We rent out packaging machines that move from plant to plant and get knocked about on the way. Each has about six driven axes, and we want one brushless servo motor for all of them.

1. Volume is 1,200 a year, at a factory cost of no more than $700 each.
2. Torque is 13.6 N m continuous at 3,000 rpm, in air at 40 °C on a 305 mm aluminium plate, and 34 N m for one second.
3. Our amplifier gives 240 V three-phase, 16 A continuous and 40 A for one second. It reads a two-pole resolver at 7 V, 10 kHz, and stops when its overheat contact opens.
4. The machine side is a NEMA 56C face: 114.3 mm pilot and four 3/8-16 threads on a 149.23 mm circle. The shaft is 7/8 inch with a 3/16 inch keyway, for hubs 30 mm long.
5. Our cables fit MS3102 20-15 (power) and MS3112 14-18 (feedback) receptacles. Both must be on one side.
6. Room is 400 mm behind the mounting face and 140 mm square. On the cable side the receptacles may reach 95 mm from the shaft's axis.
7. Mass is at most 20 kg, so that two people can change a motor.
8. A belt pulls 450 N across the middle of the shaft end, and 200 N may act along it either way. We want 10,000 hours at 3,000 rpm between overhauls.
9. Machines are splashed and wiped down: IP54 with cables on.
10. Film feeds creep at 10 rpm and must not show steps.
11. Our depot must change a broken receptacle, or whatever wears where the shaft comes out, in 30 minutes with hand tools and without resetting the feedback.
12. We expect a maker with turning, milling, grinding, presses, sheet metal, welding, coil winding and painting, and with outside moulders, forgers, foundries, extruders, toolmakers and powder-metal suppliers.

**Design reasoning**

**How much iron fits in the room**

The rating is 13.6 N m × 314 rad/s = 4.3 kW. The winding gives 0.85 N m/A, so 13.6 N m at 16 A and 34 N m at 40 A. But drag takes 115 / 314 = 0.37 N m at 3,000 rpm and leaves 13.2 N m at the shaft. An 18th turn in each coil would give 0.90 N m/A; its room, heat and voltage must be worked out. The back EMF between lines at 3,000 rpm is 0.85 × 314 / √3 = 154 V, and resistance adds 17 V at 40 A. Whether 240 V is enough then hangs on the inductance, still to be worked out.

A small motor with a 3:1 reducer would have to run at 9,000 rpm, and it would add backlash and another wearing unit. I drive direct.

The room is long and narrow, so the stator is too: 100 mm outside, 51.5 mm bore, 200 mm stack. At the magnets' 25 mm radius the shear in the gap is 13.6 / (2π × 0.025² × 0.2) = 17 kPa, modest for a closed motor without a fan. A 120 mm stack in the same bore would need 1.67 times the ampere-turns. Its copper loss would rise from 186 W to at least 310 W, while the iron would save about 36 W. At 3.6 W/K that is at least 24 K more, enough to trip the heat protection. A longer stack would eat the mass allowance.

Each of nine coils has 17 turns of four 0.95 mm strands, three coils in series to a phase. With 0.242 ohm hot, the copper loses 3 × 16² × 0.242 = 186 W. With about 90 W in the iron and 25 W in bearings and seal, the frame settles near 40 + 301/3.6 = 124 °C and the winding near 140 °C. Insulation from the winding to the inner connectors is therefore for at least 180 °C: aramid paper liners and wedges, aramid tape on the end turns, FEP leads, PPS inner connectors. The receptacles' inserts sit in metal at 124 °C. Chloroprene bears only 100 °C or so for long, so they are silicone, which bears about 200 °C. Three 155 °C switches in series, one to a phase, open the amplifier's overheat contact.

**Creeping without steps**

Six poles in eighteen slots cog every 20 degrees. Skewed magnets would cure that but are dear, so I use 48 plain arc tiles in eight rows, each row turned 2.5 degrees from the last. This costs about 4% of the torque. Eight different cores would need eight tools or settings. One core with four keyways, used either way up, gives all eight angles on one straight key. Pressed and sintered, the keyways come free from the die; only the bore is ground.

At 3,000 rpm a 13 g tile pulls with 0.013 × 0.023 × 314² = 29 N, little for its glue. A glass wrap to 50 mm holds any chip off the stator, 0.75 mm away. Brass rings at both ends can be drilled for balance and do not short the magnets' field.

**A frame that grows away from its steel**

At 1,200 a year a single casting with the stator's room inside is tempting. But 1 degree of draft over 268 mm adds 4.7 mm to each wall at one end. I extrude the long housing in 6063 and gravity-cast only the two end pieces in A356. That volume pays for an extrusion die, a lamination die and simple casting dies, but hardly for pressure-casting tools. The section is a 114.3 mm square with recessed corners, which leave the mounting threads open behind the flange, and it has the bolt passages extruded in.

Four M5 tie bolts close both joints, so the housing needs no tapped holes. At 3 N m each pulls 3.2 kN. Friction at the joint then holds about 4 × 3.2 kN × 0.15 × 0.055 m = 106 N m against the 34 N m peak; the dowels only place the parts. When hot, the aluminium outgrows 274 mm of bolt by 0.33 mm. At 12 kN/mm that adds 3.9 kN, making 7.1 kN against a proof load of 8.2 kN. A full 5 mm shank would add 4.8 kN to the same thread and use up nearly all of that, so the shanks stay at 4.5 mm.

The same growth loosens fits. The housing is shrunk over the stator 0.14 to 0.26 mm tight, and heat takes about 0.12 mm. Even 0.01 mm left presses with about 1 MPa, and over the whole stack that holds more than 400 N m. A bearing seat cut straight in aluminium would open by 0.06 mm, so both bearings run in pressed steel sleeves, bored after pressing.

**The belt's pull**

The front bearing's middle lies 14.5 mm behind the mounting face, the rear one's 290 mm. The belt acts 23 mm in front of the face, so the front bearing carries 450 × 313 / 275.5 = 512 N and the rear one 62 N. The front is a 6205, fixed both ways; a 6204 could not pass over a 22.2 mm shaft. The rear 6204 slides against a wave spring of 130 N, which takes up the frame's growth.

An outward pull adds to the spring: 330 N along the front bearing. With a bearing rating of 14 kN and an equivalent load of about 0.9 kN, fatigue life is about 21,000 hours.

The shaft is one piece of C45, 387.5 mm long, with every seat ground between the same two centres. In the customer's keyseat about 19.6 mm of section is left, and 34 N m gives 23 MPa there. The belt bends the circlip's groove with 450 × 0.030 = 13.5 N m, or 10 MPa. Even tripled for notches, both stay far below C45's fatigue strength of about 150 MPa in torsion and more in bending.

**What the depot can reach**

The lip seal goes in from the front. Its track is 24 mm, larger than the shaft end and smaller than the bearing's bore, so a seal is changed without opening the motor. The track wears too, but is part of the shaft: it needs a thin hardened sleeve that the depot can change, not yet drawn. Its lip looks outward, toward the water.

The resolver sits behind the rear bearing, keyed to the tail and held by a nut. Its stator turns under three clamps. The receptacles could be soldered to the winding's leads, but a broken one would then need an iron inside the motor. Instead each comes with pigtails to sockets on the rear hub, and the leads from winding, resolver and switches end in keyed plugs. The depot removes four cover screws, pulls the plugs, and frees the sockets and the receptacle. For the power side it also frees the earth lug. The resolver's clamps stay untouched. The earth lead is unbroken and much longer than the phase pigtails, so it is the last to take a pull. Serrated washers bite through the paint to earth the cover.

O-rings seal both spigots and the cover, and flat gaskets the receptacles. The tie bolts run outside the O-rings, and all screws near the seals go into blind holes.

**Order of building**

The stator is stacked, wound, laced and varnished, and the heated housing is lowered over it. The front bearing is clamped in the flange, the finished rotor is pressed through it and the circlip fitted. A fixture guides the rotor into the stator, because the magnets pull sideways. The leads pass through windows in the rear housing, and the tie bolts are tightened crosswise. Resolver and plugs follow from the open rear, the receptacles from the side. With 5 A from U to V holding the rotor, the resolver's stator is turned to zero and clamped. The cover and the seal come last.

**Against the brief**

- Torque, speed and heat: 13.2 and 33.6 N m at 16 and 40 A, both missed until turns are added. Heat is worked out without the guard; to be tested on the plate with it on. One second at peak warms the copper by about 1.5 K.
- Amplifier: voltage open, the rest met. 56C face, shaft and cables: met. The keyway has 34 mm at full width for a 30 mm hub.
- Room: met, with 348.4 mm behind the face to the cover's screw heads, 127 mm square, and receptacles 80 mm from the axis. The guard, not yet drawn, must keep within the 140 mm square, and within 95 mm of the axis on the cable side.
- Mass: 18 kg by estimate without the guard, which may add 2 kg at most.
- Belt and thrust: loads met, 10,000 hours to be tested. Bearing fatigue passes them, but grease life near 120 °C is not yet known.
- IP54, creeping and the 30-minute repair: to be tested. Changing a worn seal track: missed until it has its sleeve.
- Knocks on the way, and hands on the hot frame: missed without the guard.
- Cost: not costed; to be priced against the $700 before release. The extrusion, the single core tool, the plain tiles and the four tie bolts serve it.

Without the plate the motor must be derated. Two weak spots stay open. Hot tie bolts have only 15% in hand: tightening scatter of a quarter takes 0.8 of the 1.1 kN left, and the guard will take some more, so a lower torque or stronger bolts must be worked out. The front bearing's retainer is about 1.8 mm from the taped end turns, which need a height limit and a high-voltage test.

Two others must change before release. The frame is too hot to touch at full load, and people wipe it down: it needs an open mesh guard that stays safe to touch. An eighth less cooling would put the frame at 40 + 308/3.15 = 138 °C, the hotter copper's loss included, and the winding at the switches' 155 °C, so the guard must cost well under that. The receptacles stand 16.5 mm outside the flange's square and will take knocks, which can bare 240 V; the guard must shield them too. Its openings, gap and fixing have to be worked out, and a trial must show how hot it gets and how much cooling it costs. How hot the inserts of the cables' own plugs get needs a test too.

design.py (build123d, millimetres) builds the pieces and their assembly, and ends with product, the parts list, where each made piece names the folder of its shop programs. Its other words: bodies: what moves as one, the first standing still; joins: how the copies of a body hold; joints: a tree, each at 0 in the pose drawn; flexible: thin and springy; cables: drawn only; order: each copy with the way it comes from, and how far; show: about six seconds of the product at work; stands: false if it is held, hung or bolted down; mounted: what a wall, door or bench holds; part_of: the larger machine; in_place: wound, tied or threaded where it sits; yearly: how many are made in a year; spec: the ratings, loads, sizes and flows of such a product; drives: what moves each axis; tools: tool points with their payload; tolerances: datums, sizes and fits that matter, by piece. Part 1 of 2:

FILE: design.py
"""Brushless servo motor, 4.5-inch square frame, NEMA 56C face, with resolver: 13.6 N m, 3000 rpm, 240 V, 16 A.

Round pieces are built about their own Z. In the product that is the shaft's axis, +x, with x = 0 at the mounting face;
a piece's -X is the connector side and its +Y is up.

Rating, bolted to a 305 mm aluminium plate in air at 40 C: 51 turns of 2.84 mm2 a phase give 0.85 N m/A and 0.24 ohm when hot.
At 16 A and 3000 rpm the copper loses 186 W, the iron 90 W, bearings and seal 25 W; at 3.6 W/K the frame reaches 124 C and the
winding 140 C. The switches open at 155 C; wire, paper, tape, varnish, leads, inner connectors and magnets bear 180 C.
"""
from math import cos, radians, sin, tan

from build123d import *


# ---- Front flange: NEMA 56C face
FLANGE = 127
FLANGE_T = 12.7
FLANGE_R = 9.5
AXIS_Z = FLANGE / 2
MOUNT_PCD = 149.23
MOUNT_D, MOUNT_PITCH, MOUNT_CSK = 9.525, 25.4 / 16, 11.2  # 3/8-16 UNC
PILOT_D, PILOT_H = 114.27, 3.2  # NEMA 56C pilot, 4.497 to 4.500 in
PILOT_NOMINAL, PILOT_FIT = 114.3, (-0.076, 0)
LEAD = 0.5  # lead-in of bores, seats and spigots
DRAFT = 3  # cast pockets
CAST_R = 2  # cast fillets
HUB_D, POCKET_D, POCKET_X = 66, 88, -4  # ribbed pocket behind the face
RIB_T, BOSS_W = 4, 10
WEB_D, RELIEF_D, RELIEF_L = 37, 46, 2  # stop for the seal, room for the circlip

# ---- Outline shared by housing, rear housing and cover
BODY = 114.3
FLAT = 76.2
RECESS_R = 9.5
EDGE_R = 0.5
GROOVES = (21.4, 29.2)  # from the middle of a flat
GROOVE_W, GROOVE_DEEP = 2.2, 1
HOUSING_L = 268
REAR_L = 62
COVER_T = 3.04
SEAM_X = -FLANGE_T - HOUSING_L
REAR_X = SEAM_X - REAR_L

# ---- Housing bores, spigots and tie bolts
FRONT_BORE, STATOR_BORE = 99, 99.8  # shrunk over the stator at 180 C, and still tight when the motor is hot
SPIGOT_L, SPIGOT_PLAY = 6, 0.06
CORD, GLAND_W, GLAND_DEEP, GLAND_AT = 1.5, 2, 1.15, 2
FRONT_ORING, REAR_ORING, COVER_ORING = 96, 97, 95
PASSAGE_D, PASSAGE_A, PASSAGE_B = 5.5, 31.8, 50.7  # the bolts' threads pass outside the pilot
TIE_HOLES = [(i * PASSAGE_A, j * PASSAGE_B) for i in (1, -1) for j in (1, -1)]
SPARE_HOLES = [(y, x) for x, y in TIE_HOLES]
# Class 8.8, tightened to 3 N m: 3.2 kN cold and 7 kN in the hot frame, against a proof load of 8.2 kN; 130 MPa under the washer
TIE_D, TIE_L, TIE_GRIP, TIE_CBORE = 5, 284, 10, 10.2
TIE_SHANK, TIE_THREAD, TIE_HEAD, TIE_KEY, TIE_SOCKET = 4.5, 20, 8.5, 4, 2.75
TIE_POINT, TIE_CSK = 0.6, 5.6
WASHER_ID, WASHER_D, WASHER_T = 5.3, 10, 1  # ISO 7089
TIE_HEAD_X = -FLANGE_T + TIE_GRIP - TIE_L
TIE_SEAT_Z = TIE_HEAD_X + WASHER_T - SEAM_X
DOWEL_AT, DOWEL_D, DOWEL_L, DOWEL_IN, DOWEL_FIT = SPARE_HOLES[0], 5, 12, 6, 0.02

# ---- Stator: 18 slots, 9 coils in a basket, three in series to a phase, star-connected
STATOR_D, STATOR_ID = 100, 51.5
STACK_L, STACK_X, LAMINATION_T = 200, -52, 0.5
LAMINATIONS = round(STACK_L / LAMINATION_T)
STACK_MID = STACK_X - STACK_L / 2
SLOTS, TOOTH_W, SLOT_IN, SLOT_OUT, SLOT_R, SLOT_MOUTH = 18, 4.6, 27.3, 42, 2.5, 2.4
NOTCHES, NOTCH_D = 3, 3
STATOR_BAND = 0.05  # of the blanked outside, each way
LINER_T, CUFF = 0.25, 2.5
WEDGE_T, WEDGE_LEG, WEDGE_R = 0.38, 3.7, 0.8  # a U whose legs lap the liner: 3.7 mm from wire to iron
COILS, COIL_SPAN, COIL_FIRST = 9, 60, 270
BUNDLE_D, BUNDLE_BEND = 9.4, 5.4
END_TURN = [(33, -30, 6), (33, -30, 8), (32, -21, 18), (43.5, 13, 18.5), (41, 30, 10), (41, 30, 6)]  # radius, angle, height over the stack
WRAP_T = 0.25
WRAPPED_R = BUNDLE_D / 2 + WRAP_T
LACING_AT, LACING_W, LACING_T, LACING_R = 21, 2, 0.3, 4.5  # over the tooth where two coils cross
LACING = [(31.6, 18.7), (31.9, 11.9), (41.7, 12.2), (42.9, 16.5)]  # centres of its bends: radius, height over the stack
SWITCH_L, SWITCH_W, SWITCH_H, SWITCH_COILS = 14, 7, 3.5, (7, 8, 0)  # one coil of each phase
BINDING_L, BINDING_T = 8, 0.2
STAR_L, STAR_W, STAR_H, STAR_COIL = 12, 7, 4.5, 4

# ---- Rotor: 6 poles in 8 rows, skewed row by row through one slot pitch
POLES, ROWS = 6, 8
ROW_L = STACK_L / ROWS
ROW_SKEW = 360 / SLOTS / ROWS
CORE_D, CORE_BORE, CORE_PLAY, KEEPER_W, KEEPER_H = 42.4, 28, 0.03, 3.2, 1.2
# Four keyways, each under a pole and off its middle by another step. Rows 1 to 4 take them in this order, dimple to the front;
# rows 5 to 8 are turned over and take them backward.
CORE_KEYWAYS = [pole * 360 / POLES + ((ROWS - 1) / 2 - k) * ROW_SKEW for k, pole in enumerate((0, 1, 3, 4))]
CORE_KEY, CORE_KEY_L, CORE_KEY_DEEP, KEYWAY_PLAY, KEYWAY_TO = 5, 180, 3, 0.06, 16.3
DIMPLE_AT, DIMPLE_D, DIMPLE_DEEP = 18.8, 2, 0.5
MAGNET_T, MAGNET_L, MAGNET_ARC, GLUE = 3.45, 24.5, 50, 0.05
ROTOR_D, WRAP_D = CORE_D + 2 * (GLUE + MAGNET_T), 50
RING_L, FRONT_RING_BORE, REAR_RING_BORE, RING_PRESS = 6, 28.5, 27, 0.05
RING_BAND = 0.007  # of their fine-turned bores, each way

# ---- Bearings and seal
FRONT_BEARING = (25, 52, 15, 33.6)  # 6205: bore, outside, width, inner ring
REAR_BEARING = (20, 47, 14, 28.6)  # 6204
FRONT_BEARING_X, REAR_BEARING_X = -7, -283  # their front faces
SHOULDER_X = FRONT_BEARING_X - FRONT_BEARING[2]
NIP = 0.2  # by which the front bearing and the resolver's rim stand proud, so that their screws clamp them
HUB_X = SHOULDER_X + NIP
SPRING_X = REAR_BEARING_X - REAR_BEARING[2]
BALL_D, SEAT_K5 = 7.94, 0.01
FRONT_SLEEVE_D, REAR_SLEEVE_D, REAR_SLEEVE_L = 58, 52, 17
SLEEVE_PRESS = 0.1  # still tight in the hot aluminium
FRONT_SEAT, REAR_SEAT = FRONT_BEARING[1] + 0.015, REAR_BEARING[1] + 0.02  # H7, bored after the sleeves are pressed in
SHAFT_FIT, FRONT_FIT, REAR_FIT = (0.002, 0.011), (0, 0.03), (0.007, 0.025)  # k5, H7, and the upper part of H7, in which the rear ring slides when cold too
SPRING_D, SPRING_ID, SPRING_T, SPRING_WAVES, SPRING_FREE, SPRING_ROOM = 46.6, 39.2, 0.46, 4, 3.8, 2
SPRING_PRESS = 0.3  # the spring is drawn fitted, with this much of its 1.8 mm preload
SPRING_FLOOR_X = SPRING_X - SPRING_ROOM
TRACK_D, SEAL_D, SEAL_W = 24, 40, 7  # the bearing passes over the seal's track without touching it
CLIP_GROOVE, CLIP_SLOT, CLIP_T = 23.9, 1.3, 1.2  # DIN 471, 25 mm
RETAINER_D, RETAINER_ID, RETAINER_T = 80, 45, 4.76
RETAINER_R, RETAINER_SCREWS, RETAINER_FIRST, RETAINER_CSK = 34, 3, 90, 9
RETAINER_X = SHOULDER_X - RETAINER_T

# ---- Shaft: 7/8 in extension with a 3/16 in keyway (ANSI B17.1)
SHAFT_D, SHAFT_OUT = 22.225, 46.5
KEY_W, KEY_DEEP, KEY_ANGLE = 4.76, 2.6, 173
KEY_L = 37
STEP_X, TRACK_X, SEAT_X, COLLAR_D, NECK_D = 6, 3.5, -4, 31, 25
COLLAR_X = STACK_X + RING_L
REAR_RING_X = STACK_X - STACK_L - RING_L
CORE_SEAT_X = STACK_X - STACK_L + 2  # the rear ring's seat runs on under the last core, so that the ring closes up the cores
NECK_X = REAR_RING_X - 2
TAIL_D, TAIL_PLAY, TAIL_PITCH, TAIL_END_X = 12, 0.02, 1.25, -341  # M12 x 1.25
NUT_AF, NUT_H = 19, 12  # DIN 980
TAIL_X = SPRING_X + 0.5
UNDERCUT_D, UNDERCUT_W = 10, 2.5
CENTRE_D = 4  # 60 degree centre holes
CENTRE_L = CENTRE_D / 2 / tan(radians(30))

# ---- Rear housing, along Z from the seam
CAVITY_D, WALL_Z, WALL_T = 92, -11, 6
BEVEL_D, BEVEL_L = 96.6, 3  # inside the spigot, to keep it 2 mm from the live end turns
REAR_HUB_D, REAR_HUB_Z = 60, -31
SLEEVE_Z = SPRING_FLOOR_X + REAR_SLEEVE_L - SEAM_X
WINDOW_R, WINDOW_W, WINDOW_ARC, WINDOWS = 37.9, 10.5, 26, (31, 280)  # the stator's plugs pass through them
EARTH_AT, EARTH_ANGLE = (24.5, -6.5), 47
LUG_T, LUG_L, LUG_BARREL = 0.8, 14, 4.4
SERRATED_D, SERRATED_ID, SERRATED_T = 8, 4.3, 0.5  # DIN 6798 A, pressed flat
SLEEVING_T, SLEEVING_OUT = 0.4, 1.5
COVER_R = 53
COVER_HOLES = [(COVER_R * cos(radians(a)), COVER_R * sin(radians(a))) for a in (45, 135, 225, 315)]
M4_CLEAR, M3_CLEAR = 4.5, 3.4
M4_TAP, M4_DRILL, M3_TAP, M3_DRILL = 8.5, 10, 7.5, 8.5

# ---- Resolver, size 15
RESOLVER_D, RESOLVER_L, RESOLVER_IN, RESOLVER_BORE, RESOLVER_GAP = 36.8, 20, 4, 24, 0.3
RIM_D, RIM_T = 41, 2
RESOLVER_SEAT = RESOLVER_D + 0.04
RIM_X = SEAM_X + REAR_HUB_Z
RESOLVER_X = RIM_X + RESOLVER_IN
NUT_X = RESOLVER_X - RESOLVER_L
UNDERCUT_X = NUT_X + 0.7
SPACER_D, SPACER_NECK, SPACER_FLANGE = 25, 18, 3
SPACER_L, SPACER_BORE = SPRING_X - RESOLVER_X, TAIL_D + 0.04
CLAMPS, CLAMP_FIRST, CLAMP_R, CLAMP_D, CLAMP_FOOT, CLAMP_T = 3, 30, 24.5, 12, 7, 2
FOOT_H = RIM_T - NIP
RESOLVER_KEY, RESOLVER_KEY_L, RESOLVER_KEY_DEEP, RESOLVER_KEYWAY_TO = 3, 12, 1.8, 7.4
RESOLVER_KEY_X = RESOLVER_X - 2 - RESOLVER_KEY_L / 2

# ---- Inner connectors: their sockets stand on the rear hub, each on a screw and a peg
# angle on the hub, the way its mouth looks, thickness, height, length, depth of the mouth
MOTOR_LINK, RESOLVER_LINK, SWITCH_LINK = (90, 1, 8.5, 18, 18, 7), (308, -1, 8, 11, 14, 6), (232, -1, 5, 8, 14, 6)
LINKS = (MOTOR_LINK, RESOLVER_LINK, SWITCH_LINK)
SOCKET_R, SOCKET_OFF, SOCKET_WALL, EAR_D, EAR_T = 25, 3.3, 0.9, 7, 2
PEG_AT, PEG_D, PEG_L, PEG_HOLE, PEG_DRILL = 5.5, 2, 2, 2.1, 3
PLUG_PLAY, PLUG_INSET, PLUG_KEY, LATCH_W, LATCH_T, CATCH_H, CATCH_L = 0.1, 0.5, 1.5, 3, 0.8, 0.6, 2.5
MOTOR_PITCH, SMALL_PITCH = 5.7, 3

# ---- Receptacles: MS3102 shell 20 with insert 20-15, and MS3112 shell 14 with insert 14-18
PLUG_Z = -37  # from the seam
POWER_Y, SIGNAL_Y = 19.05, -21
PLUG_GASKET_T, PLUG_GAP = 1, 0.85
SHELL_EDGE, SHELL_BLEND = 0.4, 0.8
POWER_FLANGE, POWER_HOLES, POWER_T, POWER_H = 38.1, 29.4, 3.2, 22
POWER_THREAD, POWER_PITCH, POWER_NOSE, POWER_BORE = 31.75, 25.4 / 18, 29.6, 27
POWER_BACK_D, POWER_BACK, POWER_PORT = 28.4, 9, 29
POWER_PIN_R, POWER_PIN_D, POWER_PIN_TIP, POWER_FACE, POWER_CUP = 7, 2.4, 20, 5, -14
POWER_PINS = [(0, 0)] + [(POWER_PIN_R * cos(radians(a)), POWER_PIN_R * sin(radians(a))) for a in range(30, 360, 60)]
SIGNAL_FLANGE, SIGNAL_HOLES, SIGNAL_T, SIGNAL_H, SIGNAL_GASKET = 28.6, 23, 1.6, 12.6, 31
SIGNAL_D, SIGNAL_BORE, SIGNAL_KEYWAYS, BAYONETS = 22.2, 18.6, (110, 143, 217, 268), (60, 180, 300)
SIGNAL_BACK_D, SIGNAL_BACK, SIGNAL_PORT = 20.4, 7, 21
SIGNAL_PITCH, SIGNAL_PIN_D, SIGNAL_PIN_TIP, SIGNAL_FACE, SIGNAL_CUP = 3.3, 1, 10.2, 4, -11
SIGNAL_PINS = [(column * SIGNAL_PITCH * cos(radians(30)), (k - (count - 1) / 2) * SIGNAL_PITCH)
               for column, count in zip(range(-2, 3), (3, 4, 5, 4, 2)) for k in range(count)]
PORT_X = -32  # floor of both ports
NO4_D, NO4_PITCH, NO4_L, NO4_HEAD, NO4_CLEAR = 2.845, 25.4 / 40, 7.94, 4.65, 3.1  # 4-40 UNC x 5/16
NO4_TAP, NO4_DRILL = 6.8, 8

BELOW = (Align.CENTER, Align.CENTER, Align.MAX)
ABOVE = (Align.CENTER, Align.CENTER, Align.MIN)
CONNECTOR_FACE = Plane(origin=(-BODY / 2, 0, PLUG_Z), x_dir=(0, 0, 1), z_dir=(-1, 0, 0))


def polar(r, angle, z=0):
    return Vector(r * cos(radians(angle)), r * sin(radians(angle)), z)


def square(pitch, y=0):
    return [(i * pitch / 2, y + j * pitch / 2) for i, j in ((1, 1), (-1, 1), (-1, -1), (1, -1))]


def section(*points, rounded=(), radius=CAST_R):
    """The half section (r, z) of a round piece; the corners numbered in rounded get a radius."""
    with BuildSketch(Plane.XZ) as half:
        with BuildLine():
            Polyline(*points, close=True)
        make_face()
        if rounded:
            fillet([half.vertices().sort_by_distance((*points[k], 0))[0] for k in rounded], radius)
    return half.sketch


def ring(bore, outside, length, lead=LEAD):
    """The half section of a ring from z = 0 up, with its four edges broken."""
    i, o = bore / 2, outside / 2
    return section((i + lead, 0), (o - lead, 0), (o, lead), (o, length - lead), (o - lead, length), (i + lead, length), (i, length - lead), (i, lead))


def outline():
    """The square frame with a recess at each corner, through which the mounting bolts are reached."""
    with BuildSketch() as frame:
        Rectangle(BODY, FLAT)
        Rectangle(FLAT, BODY)
        fillet(frame.vertices().group_by(SortBy.DISTANCE)[0], RECESS_R)
        fillet(frame.vertices().group_by(SortBy.DISTANCE)[-1], EDGE_R)
    return frame.sketch


def spigot(bore, way):
    """The outside (r, z) of a spigot with its O-ring gland, from its root at z = 0 to its tip."""
    r, root = (bore - SPIGOT_PLAY) / 2, bore / 2 - GLAND_DEEP
    steps = [(r, 0), (r, GLAND_AT), (root, GLAND_AT), (root, GLAND_AT + GLAND_W), (r, GLAND_AT + GLAND_W), (r, SPIGOT_L - LEAD), (r - LEAD, SPIGOT_L)]
    return [(a, way * z) for a, z in steps]


def blind_hole(d, deep, tap_drill=None, drilled=None):
    """A hole from z = 0 down that ends in the drill's point; a tapped one is drilled deeper than its thread."""
    r, end = (tap_drill or d) / 2, drilled or deep
    core = [(r, -deep), (r, -end)] if tap_drill else []
    with BuildPart() as hole:
        revolve(section((0, 0), (d / 2, 0), (d / 2, -deep), *core, (0, -end - r / tan(radians(59)))), Axis.Z)
    return hole.part


def dowel_hole():
    return blind_hole(DOWEL_D - DOWEL_FIT, DOWEL_IN + 0.5, DOWEL_D - 0.2, DOWEL_IN + 1.5)


# ---------------------------------------------------------------- frame

def flange_pockets():
    """The cast pockets between bearing hub and spigot, parted by ribs and the retainer's bosses."""
    mouth, span = HUB_X - 2, (POCKET_D - HUB_D) / 2
    with BuildPart() as pockets:
        with BuildSketch(Plane.XY.offset(mouth)):
            Circle(POCKET_D / 2)
            Circle(HUB_D / 2, mode=Mode.SUBTRACT)
            for first, width in ((RETAINER_FIRST, BOSS_W), (RETAINER_FIRST + 180 / RETAINER_SCREWS, RIB_T)):
                with PolarLocations((HUB_D + span) / 2, RETAINER_SCREWS, first):
                    Rectangle(span + 4, width, mode=Mode.SUBTRACT)
        extrude(amount=POCKET_X - mouth, dir=(0, 0, 1), taper=DRAFT)
        fillet(pockets.edges().filter_by(lambda edge: edge.center().Z > mouth + 1), CAST_R)
    return pockets.part


def make_front_flange():
    seal_floor, relief = PILOT_H - SEAL_W, FRONT_BEARING_X + RELIEF_L
    with BuildPart() as flange:
        with BuildSketch():
            RectangleRounded(FLANGE, FLANGE, FLANGE_R)
        extrude(amount=-FLANGE_T)
        # pilot, spigot and bearing hub
        revolve(section((0, 0), (PILOT_D / 2, 0), (PILOT_D / 2, PILOT_H - LEAD), (PILOT_D / 2 - LEAD, PILOT_H), (0, PILOT_H)), Axis.Z)
        hub = RETAINER_D / 2 + 1
        revolve(section((0, -FLANGE_T), *[(r, z - FLANGE_T) for r, z in spigot(FRONT_BORE, -1)], (hub, -FLANGE_T - SPIGOT_L), (hub, HUB_X), (0, HUB_X)), Axis.Z)
        add(flange_pockets(), mode=Mode.SUBTRACT)
        # seats of the shaft seal and the bearing sleeve
        revolve(section((0, PILOT_H), (SEAL_D / 2 + LEAD, PILOT_H), (SEAL_D / 2, PILOT_H - LEAD), (SEAL_D / 2, seal_floor), (WEB_D / 2, seal_floor),
                        (WEB_D / 2, relief), (RELIEF_D / 2, relief), (RELIEF_D / 2, FRONT_BEARING_X), (FRONT_SLEEVE_D / 2, FRONT_BEARING_X),
                        (FRONT_SLEEVE_D / 2, HUB_X + LEAD), (FRONT_SLEEVE_D / 2 + LEAD, HUB_X), (0, HUB_X)), Axis.Z, mode=Mode.SUBTRACT)
        back = Plane.XY.offset(-FLANGE_T) * Rot(180, 0, 0)
        with Locations(Plane.XY, back), PolarLocations(MOUNT_PCD / 2, 4, 45):
            CounterSinkHole(MOUNT_D / 2, MOUNT_CSK / 2, FLANGE_T, 90)
        with Locations((0, 0, HUB_X)), PolarLocations(RETAINER_R, RETAINER_SCREWS, RETAINER_FIRST):  # blind, so that none passes the seal by
            add(blind_hole(4, M4_TAP, 3.3, M4_DRILL), rotation=(180, 0, 0), mode=Mode.SUBTRACT)
        with Locations(back), Locations(*TIE_HOLES):  # tapped through, outside the O-ring, so that no bolt can bottom
            CounterSinkHole(TIE_D / 2, TIE_CSK / 2, FLANGE_T, 90)
        with Locations((*DOWEL_AT, -FLANGE_T)):
            add(dowel_hole(), rotation=(180, 0, 0), mode=Mode.SUBTRACT)
    return flange.part


def housing_profile(bore):
    """The extruded section."""
    with BuildSketch() as profile:
        add(outline())
        with PolarLocations(BODY / 2 + GROOVE_W / 2 - GROOVE_DEEP, 4), Locations(*[(0, side * y) for y in GROOVES for side in (1, -1)]):
            Circle(GROOVE_W / 2, mode=Mode.SUBTRACT)
        Circle(bore / 2, mode=Mode.SUBTRACT)
        with Locations(*TIE_HOLES, *SPARE_HOLES):
            Circle(PASSAGE_D / 2, mode=Mode.SUBTRACT)
    return profile.sketch


def make_housing():
    shoulder = STACK_X - SEAM_X
    with BuildPart() as housing:
        extrude(housing_profile(FRONT_BORE), HOUSING_L)
        # the stator's seat ends in a shoulder; both mouths lead the O-rings in
        revolve(section((0, 0), (STATOR_BORE / 2 + LEAD, 0), (STATOR_BORE / 2, LEAD), (STATOR_BORE / 2, shoulder), (0, shoulder)), Axis.Z, mode=Mode.SUBTRACT)
        with Locations((0, 0, HOUSING_L)):
            Cone(FRONT_BORE / 2, FRONT_BORE / 2 + LEAD, LEAD, align=BELOW, mode=Mode.SUBTRACT)
    return housing.part


def window(middle, width):
    with BuildSketch() as slot:
        with BuildLine():
            arc = CenterArc((0, 0), WINDOW_R, middle - WINDOW_ARC / 2, WINDOW_ARC)
        SlotArc(arc, width)
    return slot.sketch


def rear_front_room():
    """The cast room for the coil links, with the two lead windows through the bearing wall."""
    mouth, slope = SPIGOT_L + 3, tan(radians(DRAFT))
    lean = (mouth - WALL_Z) * slope
    with BuildPart() as room:
        revolve(section((REAR_HUB_D / 2, mouth), (CAVITY_D / 2, mouth), (CAVITY_D / 2 - lean, WALL_Z), (REAR_HUB_D / 2 + lean, WALL_Z), rounded=(2, 3), radius=1.5), Axis.Z)
        for middle in WINDOWS:
            extrude(Pos(0, 0, WALL_Z) * window(middle, WINDOW_W), WALL_T, dir=(0, 0, -1), taper=DRAFT)
    return room.part


def rear_back_room():
    """The cast room for resolver and leads."""
    mouth, floor, slope = -REAR_L - 3, WALL_Z - WALL_T, tan(radians(DRAFT / 2))
    lean = (floor - mouth) * slope
    with BuildPart() as room:
        revolve(section((REAR_HUB_D / 2 - lean / 2, mouth), (CAVITY_D / 2, mouth), (CAVITY_D / 2 - lean, floor), (REAR_HUB_D / 2 + lean / 2, floor), rounded=(2, 3), radius=1.5), Axis.Z)
    return room.part


def hub_screws():
    """Of the resolver's clamps and of the sockets."""
    return [*[polar(CLAMP_R, CLAMP_FIRST + k * 360 / CLAMPS) for k in range(CLAMPS)], *[polar(SOCKET_R, angle) for angle, *_ in LINKS]]


def hub_pegs():
    return [polar(SOCKET_R, angle) + polar(way * PEG_AT, angle + 90) for angle, way, *_ in LINKS]


def make_rear_housing():
    floor = SPRING_FLOOR_X - SEAM_X
    with BuildPart() as rear:
        extrude(outline(), -REAR_L)
        revolve(section((0, 0), *spigot(STATOR_BORE, 1), (0, SPIGOT_L)), Axis.Z)
        add(rear_front_room(), mode=Mode.SUBTRACT)
        add(rear_back_room(), mode=Mode.SUBTRACT)
        with Locations((0, 0, SPIGOT_L)):
            Cone(BEVEL_D / 2 - BEVEL_L, BEVEL_D / 2, BEVEL_L, align=BELOW, mode=Mode.SUBTRACT)
        # faces of the hub, sleeve seat and resolver seat
        with Locations((0, 0, SLEEVE_Z)):
            Cylinder(WINDOW_R, SPIGOT_L - SLEEVE_Z, align=ABOVE, mode=Mode.SUBTRACT)
        with Locations((0, 0, REAR_HUB_Z)):
            Cylinder(WINDOW_R, REAR_L, align=BELOW, mode=Mode.SUBTRACT)
        revolve(section((0, SLEEVE_Z), (REAR_SLEEVE_D / 2 + LEAD, SLEEVE_Z), (REAR_SLEEVE_D / 2, SLEEVE_Z - LEAD), (REAR_SLEEVE_D / 2, floor), (RESOLVER_SEAT / 2, floor),
                        (RESOLVER_SEAT / 2, REAR_HUB_Z + LEAD), (RESOLVER_SEAT / 2 + LEAD, REAR_HUB_Z), (0, REAR_HUB_Z)), Axis.Z, mode=Mode.SUBTRACT)
        with Locations(Plane.XY.offset(-REAR_L) * Rot(180, 0, 0)), Locations(*TIE_HOLES):
            CounterBoreHole(PASSAGE_D / 2, TIE_CBORE / 2, REAR_L + TIE_SEAT_Z, REAR_L)
        with Locations(*[(x, y, -REAR_L) for x, y in COVER_HOLES], (*EARTH_AT, REAR_HUB_Z)):
            add(blind_hole(4, M4_TAP, 3.3, M4_DRILL), rotation=(180, 0, 0), mode=Mode.SUBTRACT)
        with Locations((0, 0, REAR_HUB_Z)):
            with Locations(*hub_screws()):
                add(blind_hole(3, M3_TAP, 2.5, M3_DRILL), rotation=(180, 0, 0), mode=Mode.SUBTRACT)
            with Locations(*hub_pegs()):
                add(blind_hole(PEG_HOLE, PEG_DRILL), rotation=(180, 0, 0), mode=Mode.SUBTRACT)
        # the cover's O-ring lies in a groove, so that the cover seats on metal
        with BuildSketch(Plane.XY.offset(-REAR_L)):
            Circle(COVER_ORING / 2 + GLAND_W)
            Circle(COVER_ORING / 2, mode=Mode.SUBTRACT)
        extrude(amount=GLAND_DEEP, mode=Mode.SUBTRACT)
        with Locations(DOWEL_AT):
            add(dowel_hole(), mode=Mode.SUBTRACT)
        # ports and screws of the receptacles
        for y, port, pitch in ((POWER_Y, POWER_PORT, POWER_HOLES), (SIGNAL_Y, SIGNAL_PORT, SIGNAL_HOLES)):
            with Locations(CONNECTOR_FACE):
                with Locations((0, y)):
                    Cylinder(port / 2, BODY / 2 + PORT_X, align=BELOW, mode=Mode.SUBTRACT)
                with Locations(*square(pitch, y)):
                    add(blind_hole(NO4_D, NO4_TAP, 2.25, NO4_DRILL), mode=Mode.SUBTRACT)
    return rear.part


def make_rear_cover():
    with BuildPart() as cover:
        extrude(outline(), COVER_T)
        with Locations(*COVER_HOLES):
            Hole(M4_CLEAR / 2)
    return cover.part


def make_front_sleeve():
    with BuildPart() as sleeve:
        revolve(ring(FRONT_SEAT, FRONT_SLEEVE_D + SLEEVE_PRESS, FRONT_BEARING_X - HUB_X), Axis.Z)
    return sleeve.part


def make_rear_sleeve():
    with BuildPart() as sleeve:
        revolve(ring(REAR_SEAT, REAR_SLEEVE_D + SLEEVE_PRESS, REAR_SLEEVE_L), Axis.Z)
    return sleeve.part


def make_bearing_retainer():
    with BuildPart() as retainer:
        Cylinder(RETAINER_D / 2, RETAINER_T, align=ABOVE)
        Hole(RETAINER_ID / 2)
        with Locations((0, 0, RETAINER_T)), PolarLocations(RETAINER_R, RETAINER_SCREWS, -RETAINER_FIRST):
            CounterSinkHole(M4_CLEAR / 2, RETAINER_CSK / 2, RETAINER_T, 90)
    return retainer.part


def make_tie_bolt():  # the thread is rolled up from the shank
    r, shank, tip = TIE_D / 2, TIE_SHANK / 2, -TIE_L
    with BuildPart() as bolt:
        revolve(section((0, tip), (r - TIE_POINT, tip), (r, tip + TIE_POINT), (r, tip + TIE_THREAD), (shank, tip + TIE_THREAD), (shank, 0), (TIE_HEAD / 2, 0),
                        (TIE_HEAD / 2, TIE_D - LEAD), (TIE_HEAD / 2 - LEAD, TIE_D), (0, TIE_D)), Axis.Z)
        with BuildSketch(Plane.XY.offset(TIE_D)):
            RegularPolygon(TIE_KEY / 2, 6, major_radius=False)
        extrude(amount=-TIE_SOCKET, mode=Mode.SUBTRACT)
    return bolt.part


def make_resolver_clamp():  # its head lies on the resolver's rim, and the screw tips it onto the heel of its foot
    top = FOOT_H + CLAMP_T
    with BuildPart() as clamp:
        revolve(section((M3_CLEAR / 2, 0), (CLAMP_FOOT / 2 - 0.3, 0), (CLAMP_FOOT / 2, 0.3), (CLAMP_FOOT / 2, FOOT_H), (CLAMP_D / 2, FOOT_H), (CLAMP_D / 2, top), (M3_CLEAR / 2, top)), Axis.Z)
    return clamp.part


# ---------------------------------------------------------------- stator

def slot_half_width(x, inset=0):
    """Teeth have parallel flanks, so a slot widens outward."""
    flank = radians(180 / SLOTS)
    return x * tan(flank) - (TOOTH_W / 2 + inset) / cos(flank)


def slot_shape(start, inset=0):
    end = SLOT_OUT - inset
    with BuildSketch() as slot:
        Polygon(*[(x, side * slot_half_width(x, inset)) for x, side in ((start, -1), (end, -1), (end, 1), (start, 1))], align=None)
        fillet(slot.vertices().group_by(Axis.X)[-1], SLOT_R - inset)
    return slot.sketch


def make_stator_lamination():
    with BuildPart() as lamination:
        with BuildSketch():
            Circle(STATOR_D / 2)
            Circle(STATOR_ID / 2, mode=Mode.SUBTRACT)
            with PolarLocations(0, SLOTS):
                add(slot_shape(SLOT_IN), mode=Mode.SUBTRACT)
            with PolarLocations(SLOT_IN - 1, SLOTS):
                Rectangle(4, SLOT_MOUTH, mode=Mode.SUBTRACT)
            with PolarLocations(STATOR_D / 2, NOTCHES, 180 / SLOTS):  # for the stacking fixture's pins
                Circle(NOTCH_D / 2, mode=Mode.SUBTRACT)
        extrude(amount=LAMINATION_T)
    return lamination.part


def make_slot_liner():
    """Aramid paper, folded to the slot, from one tooth tip round to the other."""
    with BuildPart() as liner:
        with BuildSketch():
            add(slot_shape(SLOT_IN))
            add(slot_shape(SLOT_IN - 1, LINER_T), mode=Mode.SUBTRACT)
        extrude(amount=STACK_L / 2 + CUFF, both=True)
    return liner.part


def wedge_shape(inset=0):
    start, end = SLOT_IN + inset, SLOT_IN + WEDGE_LEG
    with BuildSketch() as wedge:
        Polygon(*[(x, side * slot_half_width(x, LINER_T + inset)) for x, side in ((start, -1), (end, -1), (end, 1), (start, 1))], align=None)
        fillet(wedge.vertices().group_by(Axis.X)[0], WEDGE_R - inset)
    return wedge.sketch


def make_slot_wedge():
    """A U of aramid paper: its back shuts the slot's mouth, and its legs lie inside the liner."""
    with BuildPart() as wedge:
        with BuildSketch():
            add(wedge_shape())
            add(wedge_shape(WEDGE_T), mode=Mode.SUBTRACT)
        extrude(amount=STACK_L / 2 + CUFF, both=True)
    return wedge.part


def end_turn(end=1):
    """The corners of a coil's end turn: out of one slot on the inside, into the other on the outside."""
    return [polar(r, angle, end * (STACK_L / 2 + z)) for r, angle, z in END_TURN]


def nose(end):
    """The middle of an end turn's straight run; Z runs along it, and X points away from the stack."""
    a, b = end_turn(end)[2:4]
    along = (b - a).normalized()
    return Location(Plane(origin=(a + b) / 2, z_dir=along, x_dir=Vector(0, 0, end) - along * (along.Z * end)))


def end_turn_path(end=1):
    with BuildLine(mode=Mode.PRIVATE) as path:
        FilletPolyline(*end_turn(end), radius=BUNDLE_BEND)
    return path.wire()


def make_coil():
    corners = end_turn()
    with BuildSketch() as side:
        add(slot_shape(SLOT_IN + WEDGE_LEG, LINER_T))
        add(wedge_shape(WEDGE_T))
    neck = slot_shape(SLOT_IN + WEDGE_R, LINER_T + 1.2 * WEDGE_T)
    with BuildPart() as coil:
        for angle, mouth in ((-COIL_SPAN / 2, corners[0]), (COIL_SPAN / 2, corners[-1])):
            extrude(Rot(0, 0, angle) * side.sketch, STACK_L / 2 + CUFF, dir=(0, 0, 1))
            with BuildSketch(Plane(origin=mouth, x_dir=polar(-1, angle), z_dir=(0, 0, 1)), mode=Mode.PRIVATE) as bundle:
                Circle(BUNDLE_D / 2)
            loft([Pos(0, 0, STACK_L / 2 + CUFF) * Rot(0, 0, angle) * neck, bundle.sketch], ruled=True)
        sweep(bundle.sketch, end_turn_path())
        mirror(about=Plane.XY)
    return coil.part


def make_phase_wrap(end):
    """Aramid tape, half-lapped over the whole end turn: two layers lie between the phases wherever they cross."""
    with BuildPart() as wrap:
        with BuildSketch(Plane(origin=end_turn(end)[0], z_dir=(0, 0, end))):
            Circle(WRAPPED_R)
            Circle(BUNDLE_D / 2, mode=Mode.SUBTRACT)
        sweep(path=end_turn_path(end))
    return wrap.part


def make_lacing_tape():
    """Ties each end turn to the next, so that the nine make one stiff ring."""
    with BuildPart() as tape:
        for grown, mode in ((LACING_R + LACING_T, Mode.ADD), (LACING_R, Mode.SUBTRACT)):
            with BuildSketch(Plane.XZ):
                Polygon(*LACING, align=None)
                offset(amount=grown)
            extrude(amount=LACING_W / 2, both=True, mode=mode)
    return tape.part


def bedded(length, width, height):
    """A small sleeved part that is bedded in varnish on a wrapped end turn."""
    with BuildPart() as part:
        with BuildSketch():
            with Locations((WRAPPED_R + height / 2 - 0.75, 0)):
                RectangleRounded(height + 1.5, width, 1.5)
            Circle(WRAPPED_R, mode=Mode.SUBTRACT)
        extrude(amount=length / 2, both=True)
    return part.part


def make_thermal_switch():
    return bedded(SWITCH_L, SWITCH_W, SWITCH_H)


def make_switch_binding():
    """Binds a switch into its end turn before the varnish."""
    with BuildPart() as binding:
        for grown, mode in ((BINDING_T, Mode.ADD), (0, Mode.SUBTRACT)):
            r, top, half = WRAPPED_R + grown, WRAPPED_R + SWITCH_H + grown, SWITCH_W / 2 + grown
            with BuildSketch() as band:
                Polygon((0, -r), (top, -half), (top, half), (0, r), align=None)
                fillet(band.vertices().group_by(Axis.X)[-1], 1.5 + grown)
                Circle(r)
            extrude(amount=BINDING_L / 2, both=True, mode=mode)
    return binding.part


def make_star_splice():
    return bedded(STAR_L, STAR_W, STAR_H)


# ---------------------------------------------------------------- rotor

def shaft_front():
    """The shaft's outside (diameter, x) from the tip to the collar; a 20 degree cone leads the seal onto its track."""
    seat = FRONT_BEARING[0] + SEAT_K5
    return [(SHAFT_D - 2 * LEAD, SHAFT_OUT), (SHAFT_D, SHAFT_OUT - LEAD), (SHAFT_D, STEP_X), (TRACK_D, TRACK_X), (TRACK_D, SEAT_X + 2 * LEAD), (seat, SEAT_X),
            (seat, SHOULDER_X), (COLLAR_D - LEAD, SHOULDER_X), (COLLAR_D, SHOULDER_X - LEAD / 2)]


def shaft_middle():
    """The shaft's outside (diameter, x) from the seat of the rear balance ring to the collar: each seat is larger than the one behind it."""
    core, ring_seat = CORE_BORE - CORE_PLAY, FRONT_RING_BORE + RING_PRESS
    return [(REAR_RING_BORE + RING_PRESS, CORE_SEAT_X), (core, CORE_SEAT_X + 3 * LEAD), (core, STACK_X), (ring_seat, STACK_X + 2 * LEAD), (ring_seat, COLLAR_X), (COLLAR_D, COLLAR_X)]


def shaft_rear():
    """The shaft's outside (diameter, x) from the tail's thread to the seat of the rear balance ring."""
    tail, seat, ring_seat = TAIL_D - TAIL_PLAY, REAR_BEARING[0] + SEAT_K5, REAR_RING_BORE + RING_PRESS
    return [(TAIL_D - 1.6, TAIL_END_X), (TAIL_D, TAIL_END_X + 0.8), (TAIL_D, UNDERCUT_X), (tail, UNDERCUT_X + UNDERCUT_W), (tail, TAIL_X),
            (seat - 2 * LEAD, TAIL_X), (seat, TAIL_X + 2 * LEAD), (seat, REAR_BEARING_X), (NECK_D, REAR_BEARING_X), (NECK_D, NECK_X),
            (ring_seat - 2 * LEAD, NECK_X), (ring_seat, NECK_X + 3 * LEAD)]


def groove(root, x, width):
    return section((root / 2, x), (COLLAR_D, x), (COLLAR_D, x + width), (root / 2, x + width))


def keyseats():
    """Floor's radius, middle, length and width of the seats for the customer's key, the cores' and the resolver's, all in one line."""
    return [(SHAFT_D / 2 - KEY_DEEP, SHAFT_OUT, 2 * KEY_L, KEY_W), (CORE_BORE / 2 - CORE_KEY_DEEP, STACK_MID, CORE_KEY_L, CORE_KEY),
            (TAIL_D / 2 - RESOLVER_KEY_DEEP, RESOLVER_KEY_X, RESOLVER_KEY_L, RESOLVER_KEY)]


def keyseat(floor, middle, length, width):
    with BuildPart() as seat:
        with BuildSketch(Plane.YZ.offset(floor)):
            with Locations((0, middle)):
                SlotOverall(length, width, rotation=90)
        extrude(amount=width)
    return seat.part


def make_shaft():
    steps = [(0, SHAFT_OUT - CENTRE_L), (CENTRE_D, SHAFT_OUT), *shaft_front(), *shaft_middle()[::-1], *shaft_rear()[::-1], (CENTRE_D, TAIL_END_X), (0, TAIL_END_X + CENTRE_L)]
    with BuildPart() as shaft:
        revolve(section(*[(d / 2, x) for d, x in steps]), Axis.Z)
        revolve(groove(CLIP_GROOVE, FRONT_BEARING_X, CLIP_SLOT), Axis.Z, mode=Mode.SUBTRACT)
        revolve(groove(UNDERCUT_D, UNDERCUT_X, UNDERCUT_W), Axis.Z, mode=Mode.SUBTRACT)
        for sizes in keyseats():
            add(keyseat(*sizes), mode=Mode.SUBTRACT)
    return shaft.part


def core_outline():
    """Low keepers between the poles place the magnets."""
    with BuildSketch() as core:
        Circle(CORE_D / 2)
        with PolarLocations(CORE_D / 2, POLES, 180 / POLES):
            RectangleRounded(2 * KEEPER_H, KEEPER_W, 0.5)
    return core.sketch


def core_keyways():
    with BuildSketch() as keyways:
        for angle in CORE_KEYWAYS:
            with PolarLocations(KEYWAY_TO - 2, 1, angle):
                RectangleRounded(4, CORE_KEY + KEYWAY_PLAY, 0.25)
    return keyways.sketch


def make_rotor_core():
    with BuildPart() as core:
        extrude(core_outline(), ROW_L)
        Hole(CORE_BORE / 2)
        chamfer(core.edges().filter_by(GeomType.CIRCLE).filter_by(lambda e: abs(e.radius - CORE_BORE / 2) < 1e-6), LEAD)
        extrude(core_keyways(), ROW_L, mode=Mode.SUBTRACT)
        with Locations(polar(DIMPLE_AT, CORE_KEYWAYS[0], ROW_L)):  # marks the first keyway
            Cone(DIMPLE_D / 4, DIMPLE_D / 2, DIMPLE_DEEP, align=BELOW, mode=Mode.SUBTRACT)
    return core.part


def make_magnet():  # shorter than its core, so that it meets neither the next row's keepers nor a ring
    inside, outside, end = CORE_D / 2 + GLUE, CORE_D / 2 + GLUE + MAGNET_T, MAGNET_L / 2
    with BuildPart() as magnet:
        revolve(section((inside, -end), (outside, -end), (outside, end), (inside, end)), Axis.Z, MAGNET_ARC)
    return magnet.part


def make_balance_ring(bore):  # drilled as needed on the balancing machine
    with BuildPart() as balance:
        revolve(ring(bore, ROTOR_D, RING_L), Axis.Z)
    return balance.part


def make_rotor_wrap():
    with BuildPart() as wrap:
        Cylinder(WRAP_D / 2, STACK_L + RING_L)
        Hole((ROTOR_D + GLUE) / 2)
    return wrap.part


def make_resolver_spacer():  # its flange clamps the rear bearing's inner ring
    bore, neck = SPACER_BORE / 2, SPACER_L - SPACER_FLANGE
    with BuildPart() as spacer:
        revolve(section((bore + 0.3, 0), (SPACER_NECK / 2 - 0.3, 0), (SPACER_NECK / 2, 0.3), (SPACER_NECK / 2, neck), (SPACER_D / 2, neck),
                        (SPACER_D / 2, SPACER_L), (bore + LEAD, SPACER_L), (bore, SPACER_L - LEAD), (bore, 0.3)), Axis.Z)
    return spacer.part


# ---------------------------------------------------------------- bought parts

def make_inner_ring(size):
    bore, outside, width, inner = size
    with BuildPart() as race:
        revolve(ring(bore, inner, width, 0.6), Axis.Z)
        with Locations((0, 0, width / 2)):
            Torus((bore + outside) / 4, BALL_D / 2 + 0.03, mode=Mode.SUBTRACT)
    return race.part


def make_outer_ring(size):
    """With the balls and both seals, which lie a little under its faces."""
    bore, outside, width, inner = size
    i, o, land = inner / 2 + 0.05, outside / 2, outside / 2 - 4
    with BuildPart() as race:
        revolve(section((i, 0.3), (land, 0.3), (land, 0), (o - 0.6, 0), (o, 0.6), (o, width - 0.6), (o - 0.6, width), (land, width), (land, width - 0.3), (i, width - 0.3)), Axis.Z)
        with Locations((0, 0, width / 2)):
            Torus((bore + outside) / 4, BALL_D / 2)
    return race.part


def make_wave_spring():
    rise = (SPRING_ROOM + SPRING_PRESS - SPRING_T) / 2
    with BuildPart() as spring:
        rims = [Edge.make_spline([polar(d / 2, a, rise * (1 + cos(radians(SPRING_WAVES * a)))) for a in range(0, 360, 9)], periodic=True) for d in (SPRING_ID, SPRING_D)]
        add(Solid.extrude(Face.make_surface_from_curves(*rims), (0, 0, SPRING_T)))
    return spring.part


def make_circlip():
    with BuildPart() as clip:
        with BuildSketch():
            with Locations((-0.6, 0)):
                Circle(CLIP_GROOVE / 2 + 2.4)
            with Locations((14.1, 2.9), (14.1, -2.9)):
                Circle(2.2)
                Circle(1, mode=Mode.SUBTRACT)
            Circle(CLIP_GROOVE / 2, mode=Mode.SUBTRACT)
            Rectangle(20, 2, align=(Align.MIN, Align.CENTER), mode=Mode.SUBTRACT)
        extrude(amount=CLIP_T)
    return clip.part


def make_shaft_seal():
    """Its lip and open side look along +Z, out of the motor, toward the oil or water that it keeps out."""
    lip, o, w = TRACK_D / 2, SEAL_D / 2, SEAL_W
    with BuildPart() as seal:
        revolve(section((o, w), (o, 0.5), (o - 0.5, 0), (lip + 0.9, 0), (lip + 0.6, w - 3.5), (lip, w - 2.2), (lip, w - 1.8), (lip + 1, w - 0.8),
                        (lip + 2.6, w - 0.8), (lip + 2.6, 2), (o - 2, 2), (o - 2, w)), Axis.Z)
    return seal.part


def make_key(length, side):
    """A square key with round ends; it stands on x = 0 and lies along Z."""
    with BuildPart() as key:
        with BuildSketch(Plane.YZ):
            SlotOverall(length, side, rotation=90)
        extrude(amount=side)
        chamfer(key.faces().sort_by(Axis.X)[-1].edges(), 0.2)
    return key.part


def make_o_ring(bore):
    with BuildPart() as o_ring:
        Torus((bore + CORD) / 2, CORD / 2)
    return o_ring.part


def make_screw(d, length, head, key, high=None, crown=None):
    """A socket screw; crown is the top diameter of a button head."""
    high = high or d
    top = [(head / 2, 0.33), (head / 2 - 0.35, 0.9), (crown / 2, high)] if crown else [(head / 2, high - d / 10), (head / 2 - d / 10, high)]
    with BuildPart() as screw:
        revolve(section((0, -length), (0.38 * d, -length), (d / 2, 0.12 * d - length), (d / 2, 0), (head / 2, 0), *top, (0, high)), Axis.Z)
        with BuildSketch(Plane.XY.offset(high)):
            RegularPolygon(key / 2, 6, major_radius=False)
        extrude(amount=-0.55 * high, mode=Mode.SUBTRACT)
    return screw.part


def make_countersunk_screw(d, length, key):
    head = 2.24 * d
    with BuildPart() as screw:
        revolve(section((0, -length), (0.38 * d, -length), (d / 2, 0.12 * d - length), (d / 2, (d - head) / 2), (head / 2, 0), (0, 0)), Axis.Z)
        with BuildSketch():
            RegularPolygon(key / 2, 6, major_radius=False)
        extrude(amount=-0.38 * d, mode=Mode.SUBTRACT)
    return screw.part


def make_washer(bore, outside, thick):
    with BuildPart() as washer:
        Cylinder(outside / 2, thick, align=ABOVE)
        Hole(bore / 2)
    return washer.part


def make_dowel():
    with BuildPart() as dowel:
        Cylinder(DOWEL_D / 2, DOWEL_L, align=ABOVE)
        chamfer(dowel.edges().filter_by(GeomType.CIRCLE), LEAD)
    return dowel.part


def make_resolver_nut():
    i, flat, corner = TAIL_D / 2, NUT_AF / 2, NUT_AF / 2 / cos(radians(30))
    with BuildPart() as nut:
        with BuildSketch():
            RegularPolygon(flat, 6, major_radius=False)
        extrude(amount=NUT_H)
        revolve(section((i, 0), (flat - 0.5, 0), (corner + 0.1, 1.1), (corner + 0.1, NUT_H - 4), (i + 1.5, NUT_H), (i, NUT_H)), Axis.Z, mode=Mode.INTERSECT)
    return nut.part


def make_resolver_stator():
    i, o, rim = RESOLVER_BORE / 2, RESOLVER_D / 2, RESOLVER_L - RESOLVER_IN
    with BuildPart() as stator:
        revolve(section((i, 0), (o - LEAD, 0), (o, LEAD), (o, rim - RIM_T), (RIM_D / 2, rim - RIM_T), (RIM_D / 2, rim), (o, rim),
                        (o, RESOLVER_L - LEAD), (o - LEAD, RESOLVER_L), (i, RESOLVER_L)), Axis.Z)
    return stator.part


def make_resolver_rotor():
    with BuildPart() as rotor:
        revolve(ring(TAIL_D, RESOLVER_BORE - 2 * RESOLVER_GAP, RESOLVER_L, 0.3), Axis.Z)
        Box(RESOLVER_KEYWAY_TO, RESOLVER_KEY + KEYWAY_PLAY / 2, RESOLVER_L, align=(Align.MIN, Align.CENTER, Align.MIN), mode=Mode.SUBTRACT)
    return rotor.part


def link_mouth(link, inset):
    """The outline of a socket's mouth or a plug's nose; one corner is cut off, so that it goes in one way only."""
    _, way, thick, high, long, _ = link
    with BuildSketch(Plane(origin=(SOCKET_OFF + thick / 2, way * long / 2, high / 2), x_dir=(1, 0, 0), z_dir=(0, way, 0)), mode=Mode.PRIVATE) as mouth:
        Rectangle(thick - 2 * inset, high - 2 * inset)
        chamfer(mouth.vertices().sort_by_distance((thick, high, 0))[0], PLUG_KEY)
    return mouth.sketch


def along_latch(link, *points):
    """A profile (distance out of the mouth, height over the socket) in the socket's middle plane."""
    _, way, thick, high, long, _ = link
    with BuildSketch(Plane.YZ.offset(SOCKET_OFF + thick / 2), mode=Mode.PRIVATE) as profile:
        with BuildLine():
            Polyline(*[(way * (long / 2 + y), high + z) for y, z in points], close=True)
        make_face()
    return profile.sketch

def make_socket(link):
    _, way, thick, high, long, deep = link
    with BuildPart() as socket:
        with Locations((SOCKET_OFF + thick / 2, 0, 0)):
            Box(thick, long, high, align=ABOVE)
        with BuildSketch():
            with Locations((0, -way * PEG_AT / 2)):
                RectangleRounded(EAR_D, PEG_AT + EAR_D, 2)
            Circle(M3_CLEAR / 2, mode=Mode.SUBTRACT)
        extrude(amount=EAR_T)
        with Locations((0, -way * PEG_AT, 0)):
            Cylinder(PEG_D / 2, PEG_L, align=BELOW)
        extrude(link_mouth(link, SOCKET_WALL), deep + PLUG_PLAY, dir=(0, -way, 0), mode=Mode.SUBTRACT)
        extrude(along_latch(link, (-LEAD, 0), (LEAD - CATCH_L, CATCH_H), (-CATCH_L, CATCH_H), (-CATCH_L, 0)), LATCH_W / 2, both=True)
    return socket.part


def make_plug(link):
    """As it sits in its socket, with the barb of its latch behind the catch."""
    _, way, thick, high, long, deep = link
    under, barb = CATCH_H + PLUG_PLAY, -CATCH_L - PLUG_PLAY
    with BuildPart() as plug:
        with Locations((SOCKET_OFF + thick / 2, way * (long + deep) / 2, high / 2)):
            Box(thick - 2 * PLUG_INSET, deep, high - 2 * PLUG_INSET)
        extrude(link_mouth(link, SOCKET_WALL + PLUG_PLAY), deep, dir=(0, -way, 0))
        chamfer(plug.faces().sort_by(Axis.Y)[0 if way > 0 else -1].edges(), 0.3)
        extrude(along_latch(link, (deep, -PLUG_INSET), (deep, under + LATCH_T), (barb - 2, under + LATCH_T), (barb - 2, under), (barb - LEAD, PLUG_PLAY), (barb, PLUG_PLAY),
                            (barb, under), (deep - 1.5, under), (deep - 1.5, -PLUG_INSET)), LATCH_W / 2, both=True)
    return plug.part


def make_earth_lug():
    with BuildPart() as lug:
        with BuildSketch():
            Circle(4)
            Rectangle(LUG_L - 5, 4, align=(Align.MIN, Align.CENTER))
            Circle(4.3 / 2, mode=Mode.SUBTRACT)
        extrude(amount=LUG_T)
        with Locations((LUG_L - 4, 0, LUG_BARREL / 2 + 0.1)):
            Cylinder(LUG_BARREL / 2, 8, rotation=(0, 90, 0))
    return lug.part


def make_window_sleeving():  # keeps the leads off the cast edges of a window
    width = WINDOW_W + 2 * SLEEVING_OUT * tan(radians(DRAFT))
    with BuildPart() as sleeving:
        for w, mode in ((width, Mode.ADD), (width - 2 * SLEEVING_T, Mode.SUBTRACT)):
            extrude(Pos(0, 0, SLEEVING_OUT) * window(0, w), WALL_T + 2 * SLEEVING_OUT, dir=(0, 0, -1), taper=DRAFT, mode=mode)
    return sleeving.part


def plug_flange(side, pitch, bore):
    with BuildSketch() as plate:
        RectangleRounded(side, side, (side - pitch) / 2)
        Circle(bore / 2, mode=Mode.SUBTRACT)
        with Locations(*square(pitch)):
            Circle(NO4_CLEAR / 2, mode=Mode.SUBTRACT)
    return plate.sketch


def make_plug_gasket(side, pitch, bore):
    with BuildPart() as gasket:
        extrude(plug_flange(side, pitch, bore), PLUG_GASKET_T)
    return gasket.part


def make_power_shell():
    """Coupling thread 1 1/4-18 UNEF, with a plain nose and one key."""
    i, crest, nose_r = POWER_BORE / 2, POWER_THREAD / 2, POWER_NOSE / 2
    turns = [(r, POWER_T + 4 + (k + part) * POWER_PITCH) for k in range(8) for r, part in ((crest - 0.7, 0), (crest, 0.44), (crest, 0.56))]
    with BuildPart() as shell:
        extrude(plug_flange(POWER_FLANGE, POWER_HOLES, POWER_BORE), POWER_T)
        chamfer(shell.faces().sort_by(Axis.Z)[-1].outer_wire().edges(), SHELL_EDGE)
        revolve(section((i, -POWER_BACK), (POWER_BACK_D / 2, -POWER_BACK), (POWER_BACK_D / 2, POWER_T), (crest, POWER_T), (crest - 0.7, POWER_T + 0.7), *turns,
                        (nose_r, POWER_T + 4 + 8.2 * POWER_PITCH), (nose_r, POWER_H - 0.3), (nose_r - 0.3, POWER_H), (i, POWER_H)), Axis.Z)
        with Locations((i - 0.5, 0, POWER_FACE)):
            Box(1.6, 1.6, POWER_H - POWER_FACE - 2, align=ABOVE)
    return shell.part


def make_signal_shell():
    """Three bayonet pins, a master keyway and four minor ones."""
    i, o = SIGNAL_BORE / 2, SIGNAL_D / 2
    with BuildPart() as shell:
        extrude(plug_flange(SIGNAL_FLANGE, SIGNAL_HOLES, SIGNAL_BORE), SIGNAL_T)
        chamfer(shell.faces().sort_by(Axis.Z)[-1].outer_wire().edges(), SHELL_EDGE)
        revolve(section((i, -SIGNAL_BACK), (SIGNAL_BACK_D / 2, -SIGNAL_BACK), (SIGNAL_BACK_D / 2, SIGNAL_T), (o, SIGNAL_T), (o, SIGNAL_H - 0.3), (o - 0.3, SIGNAL_H), (i, SIGNAL_H)), Axis.Z)
        fillet(shell.edges().filter_by(GeomType.CIRCLE).filter_by(lambda e: abs(e.radius - o) < 1e-6).sort_by(Axis.Z)[0], SHELL_BLEND)
        with BuildSketch(Plane.XY.offset(SIGNAL_H)):
            for angle, width in ((0, 3.2), *[(a, 1.6) for a in SIGNAL_KEYWAYS]):
                with PolarLocations(i, 1, angle):
                    Rectangle(1.8, width)
        extrude(amount=SIGNAL_FACE - SIGNAL_H, mode=Mode.SUBTRACT)
        for angle in BAYONETS:
            with Locations((0, 0, SIGNAL_H - 3)), PolarLocations(o + 0.3, 1, angle):
                Cylinder(1, 2, rotation=(0, 90, 0))
    return shell.part


def make_insert(bore, back, face, pins, pin_d):
    with BuildPart() as insert:
        with BuildSketch(Plane.XY.offset(-back)):
            Circle(bore / 2)
            with Locations(*pins):
                Circle(pin_d / 2, mode=Mode.SUBTRACT)
        extrude(amount=back + face)
    return insert.part


def make_contact(d, tip, back, cup):
    """A round-nosed pin with a solder cup behind the insert."""
    with BuildPart() as contact:
        revolve(section((0, cup + 2), (0.45 * d, cup + 2), (0.45 * d, cup), (0.75 * d, cup), (0.75 * d, -back), (d / 2, -back), (d / 2, tip), (0, tip), rounded=(6,), radius=0.45 * d), Axis.Z)
    return contact.part


# ---------------------------------------------------------------- places

AXIS = Location(Plane(origin=(0, 0, AXIS_Z), x_dir=(0, 1, 0), z_dir=(1, 0, 0)))
REARWARD = Rot(180, 0, 0)
COIL_ANGLES = [COIL_FIRST + k * 360 / COILS for k in range(COILS)]
SLOT_ANGLES = [k * 360 / SLOTS for k in range(SLOTS)]


def station(x, angle=0, at=(0, 0)):
    """A place on the motor's axis, or beside it."""
    return AXIS * Pos(*at, x) * Rot(0, 0, angle)


def on_flat(y, lift=0):
    return station(SEAM_X) * CONNECTOR_FACE.location * Pos(0, y, lift)


def on_nose(coil, end=-1):
    return station(STACK_MID, COIL_ANGLES[coil]) * nose(end)


def on_hub(link):
    return station(RIM_X, link[0]) * Pos(SOCKET_R, 0, 0) * REARWARD


def row(k):
    """The middle of a row of magnets, turned to its skew from the shaft's keys."""
    return station(STACK_X - (k + 0.5) * ROW_L, KEY_ANGLE + (k - (ROWS - 1) / 2) * ROW_SKEW)


def on_key(k):
    """The core of that row, with one of its keyways on the key."""
    side_up, keyway = (Location(), CORE_KEYWAYS[k]) if k < ROWS / 2 else (REARWARD, CORE_KEYWAYS[ROWS - 1 - k])
    return station(STACK_X - (k + 0.5) * ROW_L, KEY_ANGLE) * side_up * Rot(0, 0, -keyway) * Pos(0, 0, -ROW_L / 2)


POWER, SIGNAL = on_flat(POWER_Y, PLUG_GAP), on_flat(SIGNAL_Y, PLUG_GAP)
LUG = station(RIM_X, EARTH_ANGLE, EARTH_AT) * REARWARD
COVER_X = REAR_X - COVER_T

if __name__ == "__main__":
    lamination, liner, wedge, coil, tape = make_stator_lamination(), make_slot_liner(), make_slot_wedge(), make_coil(), make_lacing_tape()
    front_wrap, rear_wrap, switch, binding = make_phase_wrap(1), make_phase_wrap(-1), make_thermal_switch(), make_switch_binding()
    core, magnet, clamp, dowel = make_rotor_core(), make_magnet(), make_resolver_clamp(), make_dowel()
    tie_bolt, tie_washer, socket_screw = make_tie_bolt(), make_washer(WASHER_ID, WASHER_D, WASHER_T), make_screw(3, 8, 5.5, 2.5)
    retainer_screw, clamp_screw, plug_screw = make_countersunk_screw(4, 12, 2.5), make_screw(3, 10, 5.5, 2.5), make_screw(NO4_D, NO4_L, NO4_HEAD, 2.38)
    cover_screw, serrated, sleeving = make_screw(4, 10, 7.6, 2.5, 2.2, 3.1), make_washer(SERRATED_ID, SERRATED_D, SERRATED_T), make_window_sleeving()
    power_pin = make_contact(POWER_PIN_D, POWER_PIN_TIP, POWER_BACK, POWER_CUP)
    signal_pin = make_contact(SIGNAL_PIN_D, SIGNAL_PIN_TIP, SIGNAL_BACK, SIGNAL_CUP)
    stack_ends = (Pos(0, 0, -STACK_L / 2) * REARWARD, Pos(0, 0, STACK_L / 2))
    core_key, resolver_key = [station(x, KEY_ANGLE) * Pos(floor, 0, 0) for floor, x, _, _ in keyseats()[1:]]
    clamps = [station(RIM_X - NIP, CLAMP_FIRST + k * 360 / CLAMPS) * Pos(CLAMP_R, 0, 0) * REARWARD for k in range(CLAMPS)]
    gland = GLAND_AT + GLAND_W / 2
    assembly = Compound(children=[
        station(0) * make_front_flange(),  # Front flange-1
        station(SEAM_X) * make_housing(),  # Housing-1
        station(SEAM_X) * make_rear_housing(),  # Rear housing-1
        station(COVER_X) * make_rear_cover(),  # Rear cover-1
        station(REAR_X + GLAND_DEEP / 2) * make_o_ring(COVER_ORING),  # Cover O-ring-1
        *[station(COVER_X - SERRATED_T, at=at) * REARWARD * cover_screw for at in COVER_HOLES],  # Cover screw
        *[place * serrated for place in (*[station(COVER_X, at=at) * REARWARD for at in COVER_HOLES], LUG * Pos(0, 0, LUG_T))],  # Serrated washer
        *[station(SEAM_X + WALL_Z, a) * sleeving for a in WINDOWS],  # Window sleeving
        *[station(TIE_HEAD_X, at=at) * REARWARD * tie_bolt for at in TIE_HOLES],  # Tie bolt
        *[station(TIE_HEAD_X, at=at) * tie_washer for at in TIE_HOLES],  # Tie washer
        *[station(x, at=DOWEL_AT) * dowel for x in (-FLANGE_T + DOWEL_IN - DOWEL_L, SEAM_X - DOWEL_IN)],  # Dowel
        station(-FLANGE_T - gland) * make_o_ring(FRONT_ORING),  # Front O-ring-1
        station(SEAM_X + gland) * make_o_ring(REAR_ORING),  # Rear O-ring-1
        station(HUB_X) * make_front_sleeve(),  # Front sleeve-1
        station(SPRING_FLOOR_X) * make_rear_sleeve(),  # Rear sleeve-1
